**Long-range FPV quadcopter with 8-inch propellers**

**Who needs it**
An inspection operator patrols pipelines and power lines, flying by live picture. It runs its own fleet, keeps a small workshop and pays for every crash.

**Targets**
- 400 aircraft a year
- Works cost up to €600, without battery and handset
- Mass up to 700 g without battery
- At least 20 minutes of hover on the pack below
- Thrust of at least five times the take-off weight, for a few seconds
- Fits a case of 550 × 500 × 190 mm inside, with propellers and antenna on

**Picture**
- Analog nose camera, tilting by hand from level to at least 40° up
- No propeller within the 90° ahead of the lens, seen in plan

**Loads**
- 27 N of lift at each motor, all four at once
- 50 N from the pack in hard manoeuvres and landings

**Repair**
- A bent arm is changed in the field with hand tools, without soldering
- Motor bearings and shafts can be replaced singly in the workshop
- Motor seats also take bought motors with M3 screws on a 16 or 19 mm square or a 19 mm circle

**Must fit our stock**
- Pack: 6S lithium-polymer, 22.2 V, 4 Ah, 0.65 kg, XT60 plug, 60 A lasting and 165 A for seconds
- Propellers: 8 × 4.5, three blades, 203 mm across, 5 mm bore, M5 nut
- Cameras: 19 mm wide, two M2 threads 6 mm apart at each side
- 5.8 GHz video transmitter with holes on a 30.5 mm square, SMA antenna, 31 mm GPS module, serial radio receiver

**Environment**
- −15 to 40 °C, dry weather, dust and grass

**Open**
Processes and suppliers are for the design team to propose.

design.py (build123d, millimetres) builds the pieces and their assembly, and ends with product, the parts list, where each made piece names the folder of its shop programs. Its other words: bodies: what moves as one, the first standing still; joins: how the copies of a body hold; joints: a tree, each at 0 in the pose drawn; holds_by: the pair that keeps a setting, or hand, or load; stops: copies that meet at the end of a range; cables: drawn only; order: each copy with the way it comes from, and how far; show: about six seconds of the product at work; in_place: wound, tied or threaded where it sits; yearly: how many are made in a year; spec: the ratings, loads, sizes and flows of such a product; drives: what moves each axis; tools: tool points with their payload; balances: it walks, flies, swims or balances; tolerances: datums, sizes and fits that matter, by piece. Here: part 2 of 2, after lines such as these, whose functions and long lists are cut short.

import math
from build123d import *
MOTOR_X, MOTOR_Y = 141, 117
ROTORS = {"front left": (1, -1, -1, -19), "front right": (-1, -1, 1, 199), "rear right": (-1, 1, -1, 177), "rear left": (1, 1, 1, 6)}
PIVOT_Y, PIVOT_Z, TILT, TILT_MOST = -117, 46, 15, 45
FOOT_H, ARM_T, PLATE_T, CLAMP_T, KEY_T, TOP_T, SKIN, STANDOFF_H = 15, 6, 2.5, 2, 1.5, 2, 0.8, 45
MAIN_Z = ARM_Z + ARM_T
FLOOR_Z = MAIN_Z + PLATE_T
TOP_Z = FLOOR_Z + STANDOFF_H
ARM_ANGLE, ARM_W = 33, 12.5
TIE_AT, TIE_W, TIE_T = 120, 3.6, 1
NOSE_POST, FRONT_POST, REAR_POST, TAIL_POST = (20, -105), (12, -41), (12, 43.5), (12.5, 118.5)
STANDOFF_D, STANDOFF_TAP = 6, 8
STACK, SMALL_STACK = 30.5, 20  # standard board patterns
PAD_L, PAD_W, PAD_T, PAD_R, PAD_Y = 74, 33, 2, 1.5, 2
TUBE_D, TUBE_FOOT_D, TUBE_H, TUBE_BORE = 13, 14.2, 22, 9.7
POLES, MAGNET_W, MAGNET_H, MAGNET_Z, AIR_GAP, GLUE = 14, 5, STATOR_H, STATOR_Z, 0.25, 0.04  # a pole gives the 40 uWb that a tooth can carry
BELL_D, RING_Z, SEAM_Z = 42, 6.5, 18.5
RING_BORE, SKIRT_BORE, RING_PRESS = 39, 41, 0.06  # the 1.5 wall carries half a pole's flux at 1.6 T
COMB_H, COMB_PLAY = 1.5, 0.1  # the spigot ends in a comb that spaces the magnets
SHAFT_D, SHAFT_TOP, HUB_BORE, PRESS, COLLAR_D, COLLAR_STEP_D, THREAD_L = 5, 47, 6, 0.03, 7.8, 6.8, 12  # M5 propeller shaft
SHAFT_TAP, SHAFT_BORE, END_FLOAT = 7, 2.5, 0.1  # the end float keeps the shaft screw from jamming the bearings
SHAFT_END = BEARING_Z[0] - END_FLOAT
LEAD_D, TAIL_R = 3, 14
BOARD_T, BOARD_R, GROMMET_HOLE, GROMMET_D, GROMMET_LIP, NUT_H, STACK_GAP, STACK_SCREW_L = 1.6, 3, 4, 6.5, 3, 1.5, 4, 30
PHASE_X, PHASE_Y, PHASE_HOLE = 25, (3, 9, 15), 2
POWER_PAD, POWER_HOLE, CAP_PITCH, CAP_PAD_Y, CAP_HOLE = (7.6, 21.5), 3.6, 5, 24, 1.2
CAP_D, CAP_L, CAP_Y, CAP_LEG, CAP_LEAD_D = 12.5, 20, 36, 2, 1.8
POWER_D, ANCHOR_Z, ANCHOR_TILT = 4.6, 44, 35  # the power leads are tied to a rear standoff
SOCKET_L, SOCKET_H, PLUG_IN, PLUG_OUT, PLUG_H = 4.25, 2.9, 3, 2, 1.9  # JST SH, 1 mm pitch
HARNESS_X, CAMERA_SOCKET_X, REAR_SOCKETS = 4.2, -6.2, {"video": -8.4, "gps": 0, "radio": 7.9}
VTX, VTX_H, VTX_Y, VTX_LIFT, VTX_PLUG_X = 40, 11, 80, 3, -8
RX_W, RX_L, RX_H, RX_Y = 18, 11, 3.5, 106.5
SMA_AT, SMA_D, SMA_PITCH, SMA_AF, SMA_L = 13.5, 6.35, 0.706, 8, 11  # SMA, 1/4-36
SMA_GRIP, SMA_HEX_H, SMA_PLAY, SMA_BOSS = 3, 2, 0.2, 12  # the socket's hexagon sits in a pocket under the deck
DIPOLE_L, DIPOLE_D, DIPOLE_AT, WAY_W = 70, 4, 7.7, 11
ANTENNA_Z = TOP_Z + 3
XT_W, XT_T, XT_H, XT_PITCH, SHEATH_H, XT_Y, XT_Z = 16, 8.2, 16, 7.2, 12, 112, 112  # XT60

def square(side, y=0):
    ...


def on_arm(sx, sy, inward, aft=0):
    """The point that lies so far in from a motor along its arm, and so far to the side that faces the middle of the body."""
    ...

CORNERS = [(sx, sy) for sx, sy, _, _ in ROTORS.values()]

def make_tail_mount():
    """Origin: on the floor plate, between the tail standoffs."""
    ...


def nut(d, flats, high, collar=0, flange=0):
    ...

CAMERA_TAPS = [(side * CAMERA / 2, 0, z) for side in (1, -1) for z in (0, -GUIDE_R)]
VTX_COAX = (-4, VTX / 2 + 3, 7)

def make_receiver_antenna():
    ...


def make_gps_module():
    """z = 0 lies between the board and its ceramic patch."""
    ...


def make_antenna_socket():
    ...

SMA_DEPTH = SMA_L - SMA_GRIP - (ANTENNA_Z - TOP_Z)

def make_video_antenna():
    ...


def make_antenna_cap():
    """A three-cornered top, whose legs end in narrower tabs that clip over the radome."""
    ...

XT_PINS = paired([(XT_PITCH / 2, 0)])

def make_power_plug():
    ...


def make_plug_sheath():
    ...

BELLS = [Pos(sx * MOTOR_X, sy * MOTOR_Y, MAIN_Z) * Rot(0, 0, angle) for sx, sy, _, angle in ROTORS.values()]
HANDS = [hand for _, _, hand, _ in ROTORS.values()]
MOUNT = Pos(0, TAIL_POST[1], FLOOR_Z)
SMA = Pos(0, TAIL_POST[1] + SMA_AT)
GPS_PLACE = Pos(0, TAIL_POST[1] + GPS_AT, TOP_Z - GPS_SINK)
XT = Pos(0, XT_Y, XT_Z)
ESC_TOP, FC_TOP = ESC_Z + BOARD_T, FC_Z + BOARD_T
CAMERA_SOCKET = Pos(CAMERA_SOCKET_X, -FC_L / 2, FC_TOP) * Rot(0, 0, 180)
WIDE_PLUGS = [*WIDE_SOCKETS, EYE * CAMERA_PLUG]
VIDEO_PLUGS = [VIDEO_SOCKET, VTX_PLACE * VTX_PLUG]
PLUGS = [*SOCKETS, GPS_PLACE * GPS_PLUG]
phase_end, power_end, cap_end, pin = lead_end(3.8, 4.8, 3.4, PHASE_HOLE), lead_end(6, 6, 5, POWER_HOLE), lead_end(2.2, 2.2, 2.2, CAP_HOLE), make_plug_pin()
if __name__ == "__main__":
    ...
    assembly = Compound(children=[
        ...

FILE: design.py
        MOUNT * Pos(0, DIPOLE_AT, DIPOLE_D / 2) * make_receiver_antenna(),  # Receiver antenna-1
        MOUNT * make_tail_mount(),  # Tail mount-1
        GPS_PLACE * make_gps_module(),  # GPS module-1
        SMA * Pos(0, 0, TOP_Z - SMA_GRIP) * make_antenna_socket(),  # Antenna socket-1
        SMA * Pos(0, 0, TOP_Z) * nut(SMA_D, SMA_AF, 2),  # Antenna nut-1
        SMA * Pos(0, 0, ANTENNA_Z) * make_video_antenna(),  # Video antenna-1
        SMA * Pos(0, 0, ANTENNA_Z) * make_antenna_cap(),  # Antenna cap-1
        XT * make_power_plug(),  # Power plug-1
        *[XT * Pos(x, y) * pin for x, y in XT_PINS],  # Plug pin
        XT * make_plug_sheath(),  # Plug sheath-1
    ])


# ---- Wiring


def copies(name, first, last):
    return [f"{name}-{k}" for k in range(first, last + 1)]


def cable(d, colour, points, bodies=()):
    """points: (place, direction). They lie on the frame, but for the first ones if bodies names theirs."""
    on = [*bodies, *["frame"] * len(points)]
    return {"d": d, "finish": f"{colour} rubber", "through": [[body, list(p), list(way)] for body, (p, way) in zip(on, points)]}


def ribbon(colours, points, bodies=()):
    """Thin wires side by side at the plugs' pitch."""
    return [cable(0.9, colour, [((p[0] + k - (len(colours) - 1) / 2, p[1], p[2]), way) for p, way in points], bodies) for k, colour in enumerate(colours)]


def back_of(place, way=1):
    """Where wires leave (1) or enter (-1) the plug at this place."""
    p, q = ((place * Pos(0, PLUG_OUT + k, SOCKET_H / 2)).position for k in (0, way))
    return tuple(p), tuple(q - p)


def phase_lead(sx, sy, k):
    """From the winding along the arm to pad k; pad 0 is the one nearest the middle of the board."""
    side, z = (k - 1) * LEAD_D, MAIN_Z + LEAD_D / 2
    along = (-sx * math.cos(math.radians(ARM_ANGLE)), -sy * math.sin(math.radians(ARM_ANGLE)), 0)
    bend = [((19.3, 36, 34), (-0.3, -1, 0.35)), ((21.6, 34, 32), (-0.3, -1, 0.2)), ((24, 32.5, 30.8), (-0.3, -1, 0.25))][k]
    over = [[((21, 14, 36.9), (0.1, -1, -0.05))], [((21, 19, 33.6), (0.05, -1, 0))], []][k]
    end = ((PHASE_X - (1.5, 1.8, 0)[k], PHASE_Y[k] + (1.5, 0.5, 1.5)[k], ESC_TOP + (3.2, 2.8, 2.2)[k]), ((0.4, -1, -0.65), (0.5, -1, -0.1), (0, -1, 0))[k])
    return cable(LEAD_D, "black", [*[((*on_arm(sx, sy, inward, side), z), along) for inward in (TAIL_R + 1.2, 60, TIE_AT + 1)],
                                   *[((sx * p[0], sy * p[1], p[2]), (sx * w[0], sy * w[1], w[2])) for p, w in (bend, *over, end)]])


def power_lead(side, colour):
    tied = (REAR_POST[0] - STANDOFF_D / 2 - POWER_D + side * POWER_D / 2, REAR_POST[1], ANCHOR_Z)
    return cable(POWER_D, colour, [((side * POWER_PAD[0], POWER_PAD[1] + 2.5, ESC_TOP + 3.2), (0.3 - 0.3 * side, 1, 0.85)), (tied, (0, 1, 0.45)), ((side * 2.5, 80, 57), (-0.05, 1, 0.27)),
                               ((side * 2.5, 92, 60), (0, 1, 0.3)), ((side * 2.5, XT_Y - 2, 81), (0, 0.12, 1)), ((side * XT_PITCH / 2, XT_Y, XT_Z - SHEATH_H), (0, 0, 1)), ((side * XT_PITCH / 2, XT_Y, XT_Z - 4), (0, 0, 1))])


def capacitor_lead(side, colour):
    """A slack arch, so that the speed controller can move on its grommets."""
    x, end = side * CAP_PITCH / 2, CAP_Y - CAP_LEG
    return cable(CAP_LEAD_D, colour, [((x, CAP_PAD_Y, ESC_TOP + 1.3), (0, 1, 0.8)), ((x, (CAP_PAD_Y + end) / 2 - 0.5, ESC_TOP + 2.8), AFT), ((x, end + 0.5, FLOOR_Z + CAP_D / 2), (0, 1, -0.9))])


AFT = (0, 1, 0)
# Pack, 6S, 22.2 V (25.2 V full), 60 A lasting and 165 A in bursts of seconds: XT60 plug, two 12 AWG leads, speed controller. Hover takes 7 A.
#   The flight controller reads the shunts and takes the throttle back when the pack's current stays over 60 A, so the four motors share that for longer than a burst.
#   Across the pack: a 28 V suppressor on each board, two ceramic capacitors at each half bridge, and the bulk capacitor on two 20 AWG leads.
#   Each motor: one bridge of the speed controller, 24 A lasting and 41 A in bursts, by three 16 AWG leads. It has no brake and no encoder; the idle phase times it.
#   An amplifier on the speed controller reads the shunts, at 15 mV an ampere.
#   Each bridge's processor reads its own temperature and takes the power back when it is hot.
#   Speed controller: 10 V, 0.1 A for the gate drivers and 3.3 V, 0.1 A for their processors, from its own regulators. All three converters bear 65 V.
# Harness, eight wires: pack voltage (1 A), ground, four throttle signals, the current reading and a spare, to the flight controller.
# 9 V, 1 A, from the flight controller: video transmitter (five wires: supply, ground, video ground, video, control), and on by coaxial lead to the SMA socket.
# 5 V, 1 A, from the flight controller: camera (supply, ground, video), GPS module and receiver (supply, ground and a serial pair each).
# 3.3 V, 0.5 A, on the flight controller: processor, gyro and accelerometer, barometer, video overlay. A suppressor array guards the USB socket's pair.
# Stop: the radio's disarm switch, or a lost link, stops all four bridges; the plug isolates the pack. There is no fuse or switch.
cables = [
    *[phase_lead(sx, sy, k) for sx, sy in CORNERS for k in range(3)],
    power_lead(-1, "#d8304a"), power_lead(1, "black"), capacitor_lead(-1, "red"), capacitor_lead(1, "black"),
    *ribbon(["black", "red", *["light grey"] * 6], [back_of(WIDE_PLUGS[0]), ((HARNESS_X, -35, (ESC_TOP + FC_TOP + SOCKET_H) / 2), (0, 0, 1)), back_of(WIDE_PLUGS[1], -1)]),
    *ribbon(["red", "black", "yellow"], [back_of(WIDE_PLUGS[2]), ((-3, -94, 53), (-0.2, 1, 0.6)), ((-4, -74, 63), (0, 1, 0)), ((CAMERA_SOCKET_X, FRONT_POST[1], 46), (0, 1, -0.15)), back_of(CAMERA_SOCKET, -1)], ["camera"]),
    *ribbon(["red", "black", "black", "yellow", "white"], [back_of(VIDEO_PLUGS[0]), ((-6.3, 38, 46.5), (0, 1, -0.1)), ((-6.3, 49, 40), (0, 0.6, -1)), back_of(VIDEO_PLUGS[1], -1)]),
    *ribbon(["red", "black", "green", "white"], [back_of(PLUGS[0]), ((-4, 42, 51), (-0.2, 1, 0.1)), ((-6.5, 62, 45), (0, 1, -0.2)), ((0, 100, 43), (0.2, 1, 0)), ((3, TAIL_POST[1], 43), AFT), ((8, 129, 52), (0.1, 0.5, 1)), back_of(PLUGS[2], -1)]),
    *ribbon(["red", "black", "blue", "white"], [back_of(PLUGS[1]), ((6.5, REAR_POST[1], 52.5), AFT), ((12, 58, 51), (0.1, 1, -0.5)), ((11, 76, 42), (-0.1, 1, -0.15)), ((8, 98, 40), AFT), ((5, 105, 34), (0, 0, -1)), ((5, 105, FLOOR_Z + RX_H), (0, 0, -1))]),
    cable(1.8, "#b98a62", [((VTX_COAX[0], VTX_Y + VTX_COAX[1], FLOOR_Z + VTX_LIFT + VTX_COAX[2]), AFT), ((-2, TAIL_POST[1], 36), (0.1, 1, 0.3)), ((0, TAIL_POST[1] + SMA_AT, 52), (0, 0, 1)), ((0, TAIL_POST[1] + SMA_AT, TOP_Z - SMA_GRIP - 7), (0, 0, 1))]),
    cable(1.1, "black", [((0, RX_Y + RX_L / 2, FLOOR_Z + 2), AFT), ((0, TAIL_POST[1], FLOOR_Z + 2), AFT)]),
]


# ---- Product


def thread(male, d, pitch, start, end):
    return {"male": male, "d": d, "pitch": pitch, "from": list(start), "to": list(end)}


def put(names, way=(0, 0, 1), travel=50):
    return {"put": [names] if isinstance(names, str) else names, "from": list(way), "travel": travel}


def propeller_of(k):
    return f"Propeller {'CCW' if HANDS[k - 1] > 0 else 'CW'}-{HANDS[:k].count(HANDS[k - 1])}"


def magnets_of(k):
    return [copy for name in ("Magnet", "South magnet") for copy in copies(name, POLES // 2 * (k - 1) + 1, POLES // 2 * k)]


def motor_steps(k):
    low, high = ([f"Bearing outer ring-{n}", f"Bearing inner ring-{n}"] for n in (2 * k - 1, 2 * k))
    inward = list(Vector(-3, 0).rotate(Axis.Z, BELLS[k - 1].orientation.Z))
    return [{"group": f"bell {k}", "steps": [{"put": [f"Bell-{k}"]}, put(f"Shaft-{k}", BELOW), put(f"Flux ring-{k}", BELOW), put(magnets_of(k), BELOW),
                                             {"put": [f"Balancing putty-{k}"], "path": [inward, [0, 0, -30]]}]},  # on the balancing machine, to G6.3: 0.13 g mm
            {"group": f"motor {k}", "steps": [{"put": [f"Motor base-{k}"]}, put(low, BELOW), put(high), put([f"Stator core-{k}", f"Winding-{k}"]), put(f"@bell {k}"),
                                              put(f"Shaft washer-{k}", BELOW), put(f"Shaft screw-{k}", BELOW)]},
            put(f"@motor {k}"), put(copies("Motor screw", 4 * k - 3, 4 * k), BELOW)]


def motor_joins(k):
    return [[f"Stator core-{k}", f"Motor base-{k}", "glue"], [f"Shaft-{k}", f"Bell-{k}", "press"], [f"Flux ring-{k}", f"Bell-{k}", "press"], [f"Balancing putty-{k}", f"Bell-{k}", "glue"],
            [f"Shaft screw-{k}", f"Shaft-{k}", "glue"],  # thread locker, which a key undoes
            *[[name, f"Flux ring-{k}", "glue"] for name in magnets_of(k)],
            *[[f"Bearing outer ring-{n}", f"Motor base-{k}", "press"] for n in (2 * k - 1, 2 * k)]]


BELOW, FOUR = (0, 0, -1), range(1, 5)
FC_SOCKETS = ["Harness socket-2", "Camera socket-1", "Video socket-1", *copies("Lead socket", 1, 2)]
FRAME = {"material": "aluminium 7075-T6", "finish": "black anodised"}
MAGNET = {"material": "neodymium", "finish": "nickel", "grams": 0.46}
PROPELLER = {"material": "PC", "finish": "#15161c plastic", "grams": 10.4}
TIE = {"bought": "nylon cable tie 3.6 x 100", "material": "PA6", "grams": 0.3}
STATOR = "wound brushless motor stator 3507, 12 slots, 900 KV, 25 V 41 A"
CAMERA_UNIT, ANTENNA_UNIT, PLUG_UNIT = "analog FPV micro camera 19 x 19 with brass M2 inserts, 5 V 0.6 W", "5.8 GHz circular-polarised antenna with SMA plug", "XT60H battery plug, male, 60 A, with sheath"
RPM = 16600  # at full throttle, where each propeller takes 0.34 N m and lifts 25 N

product = {
    "name": "Mark4 V2 8-inch long-range FPV quadcopter",
    "yearly": 400,
    "pieces": {
        "Main plate": {"folder": "main_plate", **FRAME},
        "Clamp plate": {"folder": "clamp_plate", **FRAME},
        "Arm key": {"folder": "arm_key", **FRAME},
        "Top plate": {"folder": "top_plate", **FRAME},
        "Arm": {"folder": "arm", **FRAME},
        "Camera plate": {"folder": "camera_plate", **FRAME},
        "Standoff": {"folder": "standoff", "material": "aluminium 6061-T6", "finish": "black anodised",
                     "threads": [thread(False, 3, 0.5, (0, 0, 0), (0, 0, STANDOFF_TAP)), thread(False, 3, 0.5, (0, 0, STANDOFF_H), (0, 0, STANDOFF_H - STANDOFF_TAP))]},
        "Foot": {"folder": "foot", "material": "foam", "finish": "#262628 foam"},
        "Battery pad": {"folder": "battery_pad", "material": "rubber EPDM", "finish": "#303034 rubber"},
        "Tail mount": {"folder": "tail_mount", "material": "PETG", "finish": "#9fcfcb plastic"},  # TPU on the real one, changed to make
        "Motor base": {"folder": "motor_base", "material": "aluminium 6061-T6", "finish": "black anodised"},
        "Bell": {"folder": "bell", "material": "aluminium 7075-T6", "finish": "black anodised"},
        "Flux ring": {"folder": "flux_ring", "material": "mild steel S235", "finish": "black paint"},
        "Shaft": {"folder": "shaft", "material": "stainless steel 420", "finish": "stainless steel",
                  "threads": [thread(True, SHAFT_D, 0.8, (0, 0, SHAFT_TOP), (0, 0, SHAFT_TOP - THREAD_L)), thread(False, 3, 0.5, (0, 0, SHAFT_END), (0, 0, SHAFT_END + SHAFT_TAP))]},
        "Speed controller": {"folder": "speed_controller", "material": "FR4", "finish": "black plastic"},
        "Flight controller": {"folder": "flight_controller", "material": "FR4", "finish": "black plastic"},
        "Stator core": {"bought": STATOR, "material": "electrical steel M270-35A", "finish": "#3d5245 paint", "grams": 21},
        "Winding": {"bought": STATOR, "material": "copper", "finish": "copper", "grams": 14},
        "Magnet": {"bought": "neodymium arc magnet N48SH 7 x 5 x 1.7, north pole on the hollow face", **MAGNET},
        "South magnet": {"bought": "neodymium arc magnet N48SH 7 x 5 x 1.7, south pole on the hollow face, marked", **MAGNET},
        "Balancing putty": {"bought": "two-part epoxy balancing putty", "material": "epoxy", "finish": "blue plastic", "grams": 0.03},
        "Propeller CW": {"bought": "FPV propeller 8 x 4.5, three blades, 5 mm bore, balanced, clockwise", **PROPELLER},
        "Propeller CCW": {"bought": "FPV propeller 8 x 4.5, three blades, 5 mm bore, balanced, anticlockwise", **PROPELLER},
        "Bearing outer ring": {"bought": "BEARING 685"},
        "Bearing inner ring": {"bought": "BEARING 685"},
        "Shaft washer": {"bought": "ISO7089 M3"},
        "Shaft screw": {"bought": "ISO7380 M3x6"},
        "Motor screw": {"bought": "ISO4762 M3x10", "finish": "blackened steel"},
        "Propeller nut": {"bought": "DIN 6926 M5 flanged nylon-insert locknut", "material": "stainless steel 304", "finish": "stainless steel", "grams": 1.8, "threads": [thread(False, 5, 0.8, (0, 0, 0), (0, 0, 7.1))]},
        "Press nut": {"bought": "CLINCH M3"},
        "Arm screw": {"bought": "ISO7380 M3x12"},
        "Plate screw": {"bought": "ISO7380 M3x8", "finish": "stainless steel"},
        "Sunk screw": {"bought": "ISO10642 M3x8"},
        "Stack screw": {"bought": f"socket cap screw M3 x {STACK_SCREW_L}, threaded to the head", "material": "steel", "finish": "blackened steel", "grams": 1.75,
                        "threads": [thread(True, 3, 0.5, (0, 0, 0), (0, 0, -STACK_SCREW_L))]},
        "Stack locknut": {"bought": "ISO10511 M3"},
        "Grommet": {"bought": "silicone damping grommet M3 for a 4 mm hole", "material": "silicone", "finish": "yellow rubber", "grams": 0.15},
        "Stack spacer": {"bought": "nylon spacer 3.2 x 6 x 4", "material": "PA6", "finish": "black plastic", "grams": 0.1},
        "Transmitter spacer": {"bought": "nylon spacer 3.2 x 6 x 3", "material": "PA6", "finish": "black plastic", "grams": 0.07},
        "Camera spacer": {"bought": "nylon spacer 2.2 x 5 x 2.5", "material": "PA6", "finish": "black plastic", "grams": 0.05},
        "Transmitter screw": {"bought": "ISO7380 M3x10"},
        "Camera screw": {"bought": "ISO4762 M2x8"},
        "Motor lead end": {"bought": "tinned end of a 16 AWG silicone lead", "material": "copper", "finish": "tin", "grams": 0.3},
        "Power lead end": {"bought": "tinned end of a 12 AWG silicone lead", "material": "copper", "finish": "tin", "grams": 0.8},
        "Capacitor lead end": {"bought": "tinned end of a 20 AWG silicone lead", "material": "copper", "finish": "tin", "grams": 0.08},
        "Capacitor": {"bought": "low-ESR electrolytic capacitor 1000 uF 35 V, 12.5 x 20", "material": "aluminium", "finish": "black plastic", "grams": 4},
        "Harness socket": {"bought": "JST SH socket SM08B-SRSS-TB", "material": "PA6", "finish": "#e8e0d0 plastic", "grams": 0.2},
        "Lead socket": {"bought": "JST SH socket SM04B-SRSS-TB", "material": "PA6", "finish": "#e8e0d0 plastic", "grams": 0.1},
        "Camera socket": {"bought": "JST SH socket SM03B-SRSS-TB", "material": "PA6", "finish": "#e8e0d0 plastic", "grams": 0.08},
        "Video socket": {"bought": "JST SH socket SM05B-SRSS-TB", "material": "PA6", "finish": "#e8e0d0 plastic", "grams": 0.12},
        "Harness plug": {"bought": "JST SH keyed plug SHR-08V-S", "material": "PA6", "finish": "white plastic", "grams": 0.15},
        "Lead plug": {"bought": "JST SH keyed plug SHR-04V-S", "material": "PA6", "finish": "white plastic", "grams": 0.1},
        "Camera plug": {"bought": "JST SH keyed plug SHR-03V-S", "material": "PA6", "finish": "white plastic", "grams": 0.08},
        "Video plug": {"bought": "JST SH keyed plug SHR-05V-S", "material": "PA6", "finish": "white plastic", "grams": 0.12},
        "Camera": {"bought": CAMERA_UNIT, "material": "ABS", "finish": "black plastic", "grams": 8.5, "threads": [thread(False, 2, 0.4, p, (p[0] - math.copysign(4, p[0]), *p[1:])) for p in CAMERA_TAPS]},
        "Camera lens": {"bought": CAMERA_UNIT, "material": "glass", "finish": "#3a3a58 plastic", "grams": 0.3},
        "Video transmitter": {"bought": "5.8 GHz analog video transmitter, 9 V, with heat sink, holes 30.5", "material": "aluminium", "finish": "#c8303c paint", "grams": 18,
                              "threads": [thread(False, 3, 0.5, (x, y, 0), (x, y, 6)) for x, y in square(STACK)]},
        "Receiver": {"bought": "ExpressLRS radio receiver 5 V 0.5 W, sleeved", "material": "FR4", "finish": "black plastic", "grams": 1.2},
        "Receiver antenna": {"bought": "2.4 GHz sleeved T dipole antenna", "material": "PVC", "finish": "#38383c plastic", "grams": 1.5},
        "GPS module": {"bought": "GPS module 31 x 31 with ceramic patch, 5 V 0.25 W", "material": "ceramic", "finish": "#d3c2bf plastic", "grams": 14},
        "Antenna socket": {"bought": "SMA bulkhead socket of an MMCX pigtail", "material": "brass", "finish": "gold", "grams": 3, "threads": [thread(True, SMA_D, SMA_PITCH, (0, 0, SMA_L), (0, 0, 0))]},
        "Antenna nut": {"bought": "SMA nut 1/4-36", "material": "brass", "finish": "gold", "grams": 0.4, "threads": [thread(False, SMA_D, SMA_PITCH, (0, 0, 0), (0, 0, 2))]},
        "Video antenna": {"bought": ANTENNA_UNIT, "material": "PC", "finish": "black plastic", "grams": 9, "threads": [thread(False, SMA_D, SMA_PITCH, (0, 0, 0), (0, 0, SMA_DEPTH))]},
        "Antenna cap": {"bought": ANTENNA_UNIT, "material": "PC", "finish": "#fbc040 plastic", "grams": 0.5},
        "Power plug": {"bought": PLUG_UNIT, "material": "PA6", "finish": "#fba94a plastic", "grams": 1.5},
        "Plug pin": {"bought": PLUG_UNIT, "material": "brass", "finish": "gold", "grams": 1.2},
        "Plug sheath": {"bought": PLUG_UNIT, "material": "PA6", "finish": "#4a484c plastic", "grams": 0.7},
        "Cable tie": {**TIE, "finish": "#d8d8d4 plastic"},
        "Lead tie": {**TIE, "finish": "black plastic"},
    },
    "bodies": {
        "frame": ["Main plate-1"],
        **{f"{name} rotor": [f"Shaft-{k}", f"Bell-{k}", f"Flux ring-{k}", *magnets_of(k), f"Balancing putty-{k}", *copies("Bearing inner ring", 2 * k - 1, 2 * k), f"Shaft washer-{k}", f"Shaft screw-{k}",
                             propeller_of(k), f"Propeller nut-{k}"] for k, name in enumerate(ROTORS, 1)},
        "camera": ["Camera-1", "Camera lens-1", "Harness plug-3", *copies("Camera spacer", 1, 4), *copies("Camera screw", 1, 4)],
    },
    "joins": [
        *[join for k in FOUR for join in motor_joins(k)],
        *[[name, "Main plate-1", "press"] for name in copies("Press nut", 1, 12)],  # clinched in the aluminium; their knurled shanks are drawn plain
        *[[f"Foot-{k}", f"Arm-{k}", "glue"] for k in FOUR],
        *[[f"Cable tie-{k}", f"Arm-{k}", "tie"] for k in FOUR],
        ["Lead tie-1", "Standoff-7", "tie"], ["GPS module-1", "Tail mount-1", "snap"],
        ["Battery pad-1", "Top plate-1", "glue"], ["Receiver-1", "Main plate-1", "glue"],  # adhesive backing and tape, as under the feet
        ["Capacitor-1", "Main plate-1", "glue"],  # a bead of silicone; only its slack leads reach the speed controller
        *[[name, "Speed controller-1", "solder"] for name in (*copies("Motor lead end", 1, 12), *copies("Power lead end", 1, 2), *copies("Capacitor lead end", 1, 2), "Harness socket-1")],
        *[[name, "Flight controller-1", "solder"] for name in FC_SOCKETS],
        # The plugs hold by the friction of their housings and pull out by hand
        *[[f"Harness plug-{k}", host, "press"] for k, host in enumerate([*copies("Harness socket", 1, 2), "Camera-1"], 1)],
        *[[f"Lead plug-{k}", host, "press"] for k, host in enumerate([*copies("Lead socket", 1, 2), "GPS module-1"], 1)],
        ["Camera plug-1", "Camera socket-1", "press"], ["Video plug-1", "Video socket-1", "press"], ["Video plug-2", "Video transmitter-1", "press"],
    ],

    "joints": [
        *[{"name": name, "type": "hinge", "on": "frame", "moves": f"{name} rotor", "at": [sx * MOTOR_X, sy * MOTOR_Y, MAIN_Z + TUBE_H], "axis": [0, 0, 1]} for name, (sx, sy, _, _) in ROTORS.items()],
        {"name": "camera tilt", "type": "hinge", "on": "frame", "moves": "camera", "at": [0, PIVOT_Y, PIVOT_Z], "axis": [-1, 0, 0], "range": [-TILT, TILT_MOST - TILT], "holds_by": ["Camera screw-1", "Camera plate-1"]},
    ],
    "stops": [{"joint": "camera tilt", "at": end, "between": ["Camera screw-2", "Camera plate-1"]} for end in (-TILT, TILT_MOST - TILT)],
    # 0.0106 N m an ampere at 900 KV: 24 A lasting, 41 A in bursts
    "drives": [{"joint": name, "by": [f"Stator core-{k}", f"Flux ring-{k}"], "rated": 0.25, "peak": 0.43, "speed": 6 * RPM, "brake": False} for k, name in enumerate(ROTORS, 1)],
    "tools": [{"on": "Battery pad-1", "at": [0, PAD_Y, TOP_Z + TOP_T + PAD_T], "payload_kg": 0.65}],  # the pilot's pack, held by the pilot's straps round the top plate
    "balances": True,
    # The flux ring's press fit stays tight in frost, when the bell shrinks more than the ring.
    "tolerances": {"Bell": {"features": [{"at": [(RING_BORE + RING_PRESS) / 2, 0, SEAM_Z - COMB_H / 2], "size": "js7"}]},
                   "Flux ring": {"features": [{"at": [RING_BORE / 2, 0, SEAM_Z - COMB_H / 2], "size": "JS7"}]}},
    "cables": cables,
    # Every screw that runs in metal, and not in a nylon-insert nut, gets thread locker.
    "order": [
        {"put": ["Main plate-1"]}, put(copies("Press nut", 1, 12)), put(copies("Standoff", 1, 8)), put([*copies("Plate screw", 9, 12), *copies("Sunk screw", 1, 4)], BELOW),
        put("Arm key-1", BELOW), put(copies("Stack screw", 1, 4), BELOW), put(copies("Arm", 1, 4), BELOW), put("Clamp plate-1", BELOW), put(copies("Arm screw", 1, 8), BELOW),
        *[step for k in FOUR for step in motor_steps(k)],
        put(copies("Foot", 1, 4), BELOW),
        {"group": "speed controller", "steps": [{"put": ["Speed controller-1"]}, put(["Harness socket-1", *copies("Capacitor lead end", 1, 2), *copies("Power lead end", 1, 2)]), put(copies("Grommet", 1, 4))]},
        put("@speed controller"), put("Capacitor-1"), put(copies("Motor lead end", 1, 12)), {"put": [*copies("Cable tie", 1, 4), "Lead tie-1"], "in_place": "tied"},
        put("Harness plug-1", (0, -1, 0), 6), put(copies("Stack spacer", 1, 4)),
        {"group": "flight controller", "steps": [{"put": ["Flight controller-1"]}, put(FC_SOCKETS), put(copies("Grommet", 5, 8))]},
        put("@flight controller"), put(copies("Stack locknut", 1, 4)), put(["Harness plug-2", "Camera plug-1"], (0, -1, 0), 6), put(["Video plug-1", *copies("Lead plug", 1, 2)], AFT, 6),
        {"group": "transmitter", "steps": [{"put": ["Video transmitter-1"]}, put("Video plug-2", (0, -1, 0), 6)]},
        put("Receiver-1"), put(copies("Transmitter spacer", 1, 4)), put("@transmitter"), put(copies("Transmitter screw", 1, 4), BELOW),
        {"group": "camera", "steps": [{"put": ["Camera-1", "Camera lens-1"]}, put("Harness plug-3", back_of(WIDE_PLUGS[2])[1], 6),
                                      *[put(names, (side, 0, 0), 20) for n, side in ((1, 1), (2, -1))
                                        for names in (copies("Camera spacer", 2 * n - 1, 2 * n), f"Camera plate-{n}", copies("Camera screw", 2 * n - 1, 2 * n))]]},
        put("@camera", travel=60),
        {"group": "tail", "steps": [{"put": ["Tail mount-1"]}, put("Antenna socket-1", BELOW), put("Antenna nut-1"), put("GPS module-1"), put("Lead plug-3", (0, -1, 0), 6)]},
        put("Receiver antenna-1"), put("@tail"), put(["Video antenna-1", "Antenna cap-1"]),
        put("Top plate-1", travel=20), put(copies("Plate screw", 1, 8)), put("Battery pad-1"),
        put(["Power plug-1", *copies("Plug pin", 1, 2), "Plug sheath-1"]),  # it comes with the speed controller's leads and is only bent up here
        put([propeller_of(k) for k in FOUR]), put(copies("Propeller nut", 1, 4)),  # 2 N m sinks the spurs into the hub; they then drive 0.7 N m before any friction is counted
    ],
    "show": [
        {"move": {"camera tilt": -TILT}, "seconds": 0.6}, {"move": {"camera tilt": 20}, "seconds": 0.8},
        *[{"move": {name: hand * 360 * (rear if sy > 0 else front) for name, (_, sy, hand, _) in ROTORS.items()}, "seconds": 1.6, "steady": True} for front, rear in ((1, 1), (4, 4), (7, 9))],
    ],
    "spec": {"grams": 700, "volts": 22.2,
             "loads": [*[{"on": f"Motor base-{k}", "newtons": 27, "way": [0, 0, 1]} for k in FOUR], {"on": "Battery pad-1", "newtons": 50, "way": [0, 0, -1]}]},  # full thrust, and the pack under it
}
